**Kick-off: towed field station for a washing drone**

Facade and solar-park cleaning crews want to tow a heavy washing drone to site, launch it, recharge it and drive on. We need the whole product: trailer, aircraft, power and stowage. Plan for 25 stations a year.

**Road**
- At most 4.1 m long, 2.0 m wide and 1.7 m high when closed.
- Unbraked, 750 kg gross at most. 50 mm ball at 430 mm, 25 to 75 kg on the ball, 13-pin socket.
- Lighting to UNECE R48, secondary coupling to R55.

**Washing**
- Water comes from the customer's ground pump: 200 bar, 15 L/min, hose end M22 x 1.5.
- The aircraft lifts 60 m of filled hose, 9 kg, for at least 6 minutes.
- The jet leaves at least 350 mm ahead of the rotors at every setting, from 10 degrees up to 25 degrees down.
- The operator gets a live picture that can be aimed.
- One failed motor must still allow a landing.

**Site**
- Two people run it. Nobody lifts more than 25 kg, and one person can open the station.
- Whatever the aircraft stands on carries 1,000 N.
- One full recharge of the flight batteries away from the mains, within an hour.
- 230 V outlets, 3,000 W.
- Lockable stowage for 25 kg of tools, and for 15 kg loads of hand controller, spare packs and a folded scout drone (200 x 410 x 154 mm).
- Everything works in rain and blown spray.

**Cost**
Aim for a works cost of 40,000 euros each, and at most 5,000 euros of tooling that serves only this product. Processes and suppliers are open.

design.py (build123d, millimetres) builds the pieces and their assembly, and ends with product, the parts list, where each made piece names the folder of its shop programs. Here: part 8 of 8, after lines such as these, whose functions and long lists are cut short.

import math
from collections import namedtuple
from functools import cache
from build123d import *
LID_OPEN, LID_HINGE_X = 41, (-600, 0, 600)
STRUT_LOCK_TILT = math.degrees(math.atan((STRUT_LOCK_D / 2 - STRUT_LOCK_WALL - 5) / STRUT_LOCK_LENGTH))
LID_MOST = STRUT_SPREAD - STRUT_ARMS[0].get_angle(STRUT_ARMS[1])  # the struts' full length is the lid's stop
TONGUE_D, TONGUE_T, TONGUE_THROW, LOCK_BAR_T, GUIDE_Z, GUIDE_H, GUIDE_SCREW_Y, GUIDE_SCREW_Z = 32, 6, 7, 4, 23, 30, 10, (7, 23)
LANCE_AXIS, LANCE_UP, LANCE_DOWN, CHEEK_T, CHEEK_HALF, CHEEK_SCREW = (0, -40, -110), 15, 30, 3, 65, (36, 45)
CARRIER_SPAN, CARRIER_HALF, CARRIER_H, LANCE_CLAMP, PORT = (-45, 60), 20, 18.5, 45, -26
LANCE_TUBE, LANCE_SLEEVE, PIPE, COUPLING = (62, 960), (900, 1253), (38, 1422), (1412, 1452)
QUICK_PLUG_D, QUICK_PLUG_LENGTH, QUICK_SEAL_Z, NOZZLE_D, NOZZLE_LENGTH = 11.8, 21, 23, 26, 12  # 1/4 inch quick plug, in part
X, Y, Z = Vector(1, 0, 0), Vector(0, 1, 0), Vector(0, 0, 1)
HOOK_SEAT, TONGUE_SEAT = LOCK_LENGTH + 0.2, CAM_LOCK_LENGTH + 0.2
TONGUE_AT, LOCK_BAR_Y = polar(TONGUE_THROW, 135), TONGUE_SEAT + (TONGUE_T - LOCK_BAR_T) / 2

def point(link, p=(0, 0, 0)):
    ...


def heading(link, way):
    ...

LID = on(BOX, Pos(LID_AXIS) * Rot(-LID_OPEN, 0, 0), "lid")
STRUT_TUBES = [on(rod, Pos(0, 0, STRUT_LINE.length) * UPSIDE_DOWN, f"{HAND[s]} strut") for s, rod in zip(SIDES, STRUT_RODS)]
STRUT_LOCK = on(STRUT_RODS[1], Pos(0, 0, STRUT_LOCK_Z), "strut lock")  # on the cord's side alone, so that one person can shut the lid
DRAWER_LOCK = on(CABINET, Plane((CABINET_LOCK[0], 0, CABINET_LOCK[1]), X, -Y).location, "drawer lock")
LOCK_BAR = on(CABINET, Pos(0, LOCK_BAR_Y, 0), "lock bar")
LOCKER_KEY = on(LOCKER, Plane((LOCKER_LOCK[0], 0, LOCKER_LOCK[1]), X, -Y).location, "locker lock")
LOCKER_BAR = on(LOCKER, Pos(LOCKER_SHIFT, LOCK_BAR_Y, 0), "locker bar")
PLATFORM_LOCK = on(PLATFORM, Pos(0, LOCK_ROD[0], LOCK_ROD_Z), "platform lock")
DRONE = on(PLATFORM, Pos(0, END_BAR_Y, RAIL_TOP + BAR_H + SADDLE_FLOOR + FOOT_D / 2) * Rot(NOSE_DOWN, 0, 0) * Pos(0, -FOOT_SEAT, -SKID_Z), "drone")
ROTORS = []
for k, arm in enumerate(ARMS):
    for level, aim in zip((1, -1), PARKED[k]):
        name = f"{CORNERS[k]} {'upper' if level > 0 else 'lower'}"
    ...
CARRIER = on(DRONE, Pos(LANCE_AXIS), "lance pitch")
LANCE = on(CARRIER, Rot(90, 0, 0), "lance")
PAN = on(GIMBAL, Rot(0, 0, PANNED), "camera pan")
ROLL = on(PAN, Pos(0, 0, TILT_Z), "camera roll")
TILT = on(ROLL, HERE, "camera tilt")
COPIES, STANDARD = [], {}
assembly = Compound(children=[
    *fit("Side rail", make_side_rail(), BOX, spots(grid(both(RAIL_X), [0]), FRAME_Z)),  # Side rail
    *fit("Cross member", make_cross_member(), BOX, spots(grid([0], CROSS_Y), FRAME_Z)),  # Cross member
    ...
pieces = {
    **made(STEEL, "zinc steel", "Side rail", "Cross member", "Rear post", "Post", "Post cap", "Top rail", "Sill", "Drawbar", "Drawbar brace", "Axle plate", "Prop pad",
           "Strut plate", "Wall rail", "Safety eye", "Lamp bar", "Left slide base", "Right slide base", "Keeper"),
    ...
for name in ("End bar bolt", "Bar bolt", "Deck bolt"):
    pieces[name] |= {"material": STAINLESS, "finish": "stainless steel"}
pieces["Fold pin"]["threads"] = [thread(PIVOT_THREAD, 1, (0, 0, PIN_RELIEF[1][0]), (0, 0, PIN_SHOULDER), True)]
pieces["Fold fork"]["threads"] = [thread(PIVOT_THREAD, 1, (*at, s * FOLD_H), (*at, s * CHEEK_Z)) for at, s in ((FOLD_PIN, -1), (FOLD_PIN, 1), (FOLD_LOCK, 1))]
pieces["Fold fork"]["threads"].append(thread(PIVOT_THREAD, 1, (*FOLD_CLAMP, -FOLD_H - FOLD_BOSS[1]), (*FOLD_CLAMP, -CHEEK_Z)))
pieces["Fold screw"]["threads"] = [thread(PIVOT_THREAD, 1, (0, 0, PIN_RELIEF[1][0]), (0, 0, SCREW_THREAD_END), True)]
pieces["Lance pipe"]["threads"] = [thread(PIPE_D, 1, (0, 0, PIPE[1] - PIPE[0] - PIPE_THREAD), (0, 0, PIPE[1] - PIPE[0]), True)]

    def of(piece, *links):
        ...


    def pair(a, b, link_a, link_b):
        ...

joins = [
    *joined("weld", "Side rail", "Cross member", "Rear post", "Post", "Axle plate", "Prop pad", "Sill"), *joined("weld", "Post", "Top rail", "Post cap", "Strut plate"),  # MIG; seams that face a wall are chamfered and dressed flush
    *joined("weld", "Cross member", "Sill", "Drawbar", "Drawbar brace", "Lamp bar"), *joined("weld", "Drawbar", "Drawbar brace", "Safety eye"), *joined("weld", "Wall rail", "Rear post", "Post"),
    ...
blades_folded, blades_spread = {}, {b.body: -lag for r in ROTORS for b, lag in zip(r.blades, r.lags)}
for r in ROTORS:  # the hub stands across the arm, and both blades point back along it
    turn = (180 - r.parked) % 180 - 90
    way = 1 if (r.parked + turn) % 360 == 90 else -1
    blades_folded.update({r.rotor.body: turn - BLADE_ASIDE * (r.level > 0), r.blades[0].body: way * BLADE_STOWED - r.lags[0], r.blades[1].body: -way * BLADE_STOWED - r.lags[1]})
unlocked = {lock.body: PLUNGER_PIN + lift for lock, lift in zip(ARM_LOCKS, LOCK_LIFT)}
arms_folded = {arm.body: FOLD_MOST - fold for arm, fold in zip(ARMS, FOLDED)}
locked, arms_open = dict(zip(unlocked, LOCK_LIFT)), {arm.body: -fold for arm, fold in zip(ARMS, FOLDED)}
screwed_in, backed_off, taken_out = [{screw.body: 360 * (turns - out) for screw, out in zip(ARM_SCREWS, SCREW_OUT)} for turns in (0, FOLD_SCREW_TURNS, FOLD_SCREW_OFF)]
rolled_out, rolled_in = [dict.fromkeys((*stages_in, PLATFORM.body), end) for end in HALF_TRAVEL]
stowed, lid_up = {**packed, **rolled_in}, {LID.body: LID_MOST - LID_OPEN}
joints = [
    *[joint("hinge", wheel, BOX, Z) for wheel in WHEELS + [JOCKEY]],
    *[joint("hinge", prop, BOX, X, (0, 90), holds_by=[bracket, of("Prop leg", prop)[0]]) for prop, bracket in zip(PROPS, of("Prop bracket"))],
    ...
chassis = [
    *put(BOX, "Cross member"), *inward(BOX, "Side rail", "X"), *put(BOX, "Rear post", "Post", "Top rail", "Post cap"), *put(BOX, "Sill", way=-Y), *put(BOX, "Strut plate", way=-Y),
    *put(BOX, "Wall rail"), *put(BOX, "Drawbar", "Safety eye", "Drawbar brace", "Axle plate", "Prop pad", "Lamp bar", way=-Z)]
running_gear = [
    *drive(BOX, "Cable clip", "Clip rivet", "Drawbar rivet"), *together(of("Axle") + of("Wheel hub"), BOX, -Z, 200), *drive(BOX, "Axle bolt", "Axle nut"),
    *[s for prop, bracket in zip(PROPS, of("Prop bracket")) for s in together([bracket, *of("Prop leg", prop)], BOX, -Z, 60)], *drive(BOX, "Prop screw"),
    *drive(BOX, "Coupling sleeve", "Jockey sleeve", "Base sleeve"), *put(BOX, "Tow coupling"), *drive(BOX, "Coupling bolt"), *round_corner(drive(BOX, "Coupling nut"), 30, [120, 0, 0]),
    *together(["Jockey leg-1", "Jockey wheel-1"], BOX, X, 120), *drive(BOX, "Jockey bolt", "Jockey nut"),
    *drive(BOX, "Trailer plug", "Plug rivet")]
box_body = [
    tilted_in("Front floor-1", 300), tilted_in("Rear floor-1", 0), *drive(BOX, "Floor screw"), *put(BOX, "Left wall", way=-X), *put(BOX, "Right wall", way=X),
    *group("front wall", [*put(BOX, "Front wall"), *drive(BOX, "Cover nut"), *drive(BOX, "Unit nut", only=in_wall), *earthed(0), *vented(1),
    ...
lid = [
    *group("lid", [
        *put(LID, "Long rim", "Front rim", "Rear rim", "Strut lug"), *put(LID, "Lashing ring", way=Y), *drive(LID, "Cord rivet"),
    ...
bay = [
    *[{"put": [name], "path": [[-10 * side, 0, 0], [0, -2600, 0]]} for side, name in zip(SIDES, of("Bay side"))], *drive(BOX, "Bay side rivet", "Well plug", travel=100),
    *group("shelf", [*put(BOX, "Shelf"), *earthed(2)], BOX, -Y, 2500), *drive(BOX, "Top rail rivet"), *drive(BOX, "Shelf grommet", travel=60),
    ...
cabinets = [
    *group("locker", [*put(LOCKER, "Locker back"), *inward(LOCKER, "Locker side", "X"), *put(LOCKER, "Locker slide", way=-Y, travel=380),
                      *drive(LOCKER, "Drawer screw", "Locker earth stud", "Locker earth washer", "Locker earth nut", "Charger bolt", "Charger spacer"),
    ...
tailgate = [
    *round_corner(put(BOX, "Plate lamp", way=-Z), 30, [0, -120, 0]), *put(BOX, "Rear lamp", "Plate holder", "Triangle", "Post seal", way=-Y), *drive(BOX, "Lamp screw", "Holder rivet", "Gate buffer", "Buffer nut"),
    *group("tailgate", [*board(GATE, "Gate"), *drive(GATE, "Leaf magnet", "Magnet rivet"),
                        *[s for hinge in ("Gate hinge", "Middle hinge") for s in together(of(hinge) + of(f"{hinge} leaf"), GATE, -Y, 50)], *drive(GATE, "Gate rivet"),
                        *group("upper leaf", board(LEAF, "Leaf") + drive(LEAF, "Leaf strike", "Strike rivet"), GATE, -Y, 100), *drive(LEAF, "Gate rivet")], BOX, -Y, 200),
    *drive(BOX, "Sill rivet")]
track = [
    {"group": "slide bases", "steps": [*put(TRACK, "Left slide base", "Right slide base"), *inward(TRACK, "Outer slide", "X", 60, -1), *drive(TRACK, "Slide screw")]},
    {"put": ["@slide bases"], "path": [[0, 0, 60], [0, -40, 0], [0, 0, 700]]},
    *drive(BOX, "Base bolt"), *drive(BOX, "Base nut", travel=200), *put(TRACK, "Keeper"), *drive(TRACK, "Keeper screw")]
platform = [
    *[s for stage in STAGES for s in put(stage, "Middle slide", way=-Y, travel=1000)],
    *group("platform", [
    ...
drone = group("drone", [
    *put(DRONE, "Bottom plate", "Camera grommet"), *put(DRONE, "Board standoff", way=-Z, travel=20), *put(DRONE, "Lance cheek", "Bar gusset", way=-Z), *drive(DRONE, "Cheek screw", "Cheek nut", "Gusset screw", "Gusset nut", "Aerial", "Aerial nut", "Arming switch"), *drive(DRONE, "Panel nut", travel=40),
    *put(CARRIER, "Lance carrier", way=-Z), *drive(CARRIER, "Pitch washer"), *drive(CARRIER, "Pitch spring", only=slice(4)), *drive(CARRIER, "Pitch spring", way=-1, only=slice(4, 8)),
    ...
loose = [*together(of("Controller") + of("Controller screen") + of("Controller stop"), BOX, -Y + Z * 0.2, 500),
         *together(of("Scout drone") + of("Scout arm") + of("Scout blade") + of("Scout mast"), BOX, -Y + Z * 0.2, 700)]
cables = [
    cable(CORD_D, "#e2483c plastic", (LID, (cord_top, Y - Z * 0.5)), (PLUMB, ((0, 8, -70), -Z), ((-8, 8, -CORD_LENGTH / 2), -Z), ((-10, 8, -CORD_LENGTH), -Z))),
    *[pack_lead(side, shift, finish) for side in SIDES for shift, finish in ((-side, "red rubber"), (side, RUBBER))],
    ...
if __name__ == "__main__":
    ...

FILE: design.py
    def spun(turns):
        return {r.rotor.body: blades_folded[r.rotor.body] + r.level * r.hand * 360 * turns for r in ROTORS}

    show = [
        {"move": {**backed_off, **unlocked, **arms_open, **lid_up, PLATFORM_LOCK.body: 90}, "seconds": 0.4},
        {"move": {**blades_folded, STRUT_LOCK.body: STRUT_LOCK_TILT, CARRIER.body: LANCE_DOWN}, "seconds": 0.5},
        {"move": arms_folded, "seconds": 0.6},
        {"move": {**locked, **rolled_in}, "seconds": 0.7},
        {"move": {**unlocked, **rolled_out}, "seconds": 0.7},
        {"move": {**arms_open, PLATFORM_LOCK.body: 0}, "seconds": 0.6},
        {"move": {**blades_spread, **locked, **screwed_in, CARRIER.body: LANCE_DOWN / 3}, "seconds": 0.5},
        {"move": {**spun(4), DRONE.body: 700}, "seconds": 1.3, "steady": True},
        {"move": {**spun(8), PAN.body: -60, ROLL.body: 20, TILT.body: 60}, "seconds": 1.2, "steady": True}]

    bodies = {}
    for c in COPIES:
        bodies.setdefault(c.link.body, []).append(c.name)

    product = {
        "name": "Drone field station",
        "yearly": 25,
        "pieces": pieces,
        "bodies": bodies,
        "joins": joins,
        "joints": joints,
        "stops": [{"joint": LID.body, "at": LID_MOST - LID_OPEN, "between": ["Strut rod-1", "Strut tube-1"]},
                  *[{"joint": PLATFORM_LOCK.body, "at": at, "between": ["Lock finger-1", stop]} for at, stop in zip((0, 90), of("Lock stop"))]],
        "loops": [*[{"between": [tube.body, LID.body], "at": point(tube), "axis": [1, 0, 0]} for tube in STRUT_TUBES],
                  *[{"between": [bar.body, key.body], "type": "slot", "at": point(key, (*TONGUE_AT, -TONGUE_SEAT - TONGUE_T / 2)), "axis": heading(bar, Y), "along": heading(bar, X)}
                    for bar, key in ((LOCK_BAR, DRAWER_LOCK), (LOCKER_BAR, LOCKER_KEY))]],
        # 0.087 N m per ampere: 43 A rated, 75 A at the peak, 4200 rpm; 34 kg of drone with 9 kg of hose hover on 3.1 N m at 2950 rpm
        "drives": [*[{"joint": r.rotor.body, "by": pair("Motor stator", "Motor bell", r.motor, r.rotor), "rated": 3.7, "peak": 6.5, "speed": 25200} for r in ROTORS],
                   {"joint": PAN.body, "by": ["Gimbal base-1", "Gimbal yoke-1"], "rated": 0.1, "peak": 0.2, "speed": 90},
                   {"joint": ROLL.body, "by": ["Gimbal yoke-1", "Gimbal arm-1"], "rated": 0.1, "peak": 0.2, "speed": 90},
                   {"joint": TILT.body, "by": ["Gimbal arm-1", "Gimbal camera-1"], "rated": 0.1, "peak": 0.2, "speed": 90}],
        "order": chassis + running_gear + box_body + lid + bay + cabinets + track + tailgate + platform + drone + loose,
        "tools": [{"on": "Hose swivel-1", "at": point(CARRIER, (0, -PORT, -CARRIER_H - 42)), "payload_kg": 9}],  # 60 m of filled hose
        "cables": cables,
        "show": show,
        "carries": [{"on": of("Skid bar"), "newtons": 1000}, {"on": of("Drawer"), "newtons": 250}, {"on": of("Locker drawer")[:1], "newtons": 150}],
        "spec": {"grams": 428000,  # an estimate for trailer and drone together
                 "volts": 230, "watts": 3000, "mates": [["Lance carrier-1", "G1/4"]],
                 "flows": [{"of": "water", "bar": 200, "in": point(CARRIER, (0, -PORT, -CARRIER_H - 38)), "out": point(LANCE, (0, 0, COUPLING[1] + NOZZLE_LENGTH - 1)), "bore": 1.2}]},  # 15 L/min; pump and valve stay on the ground
    }
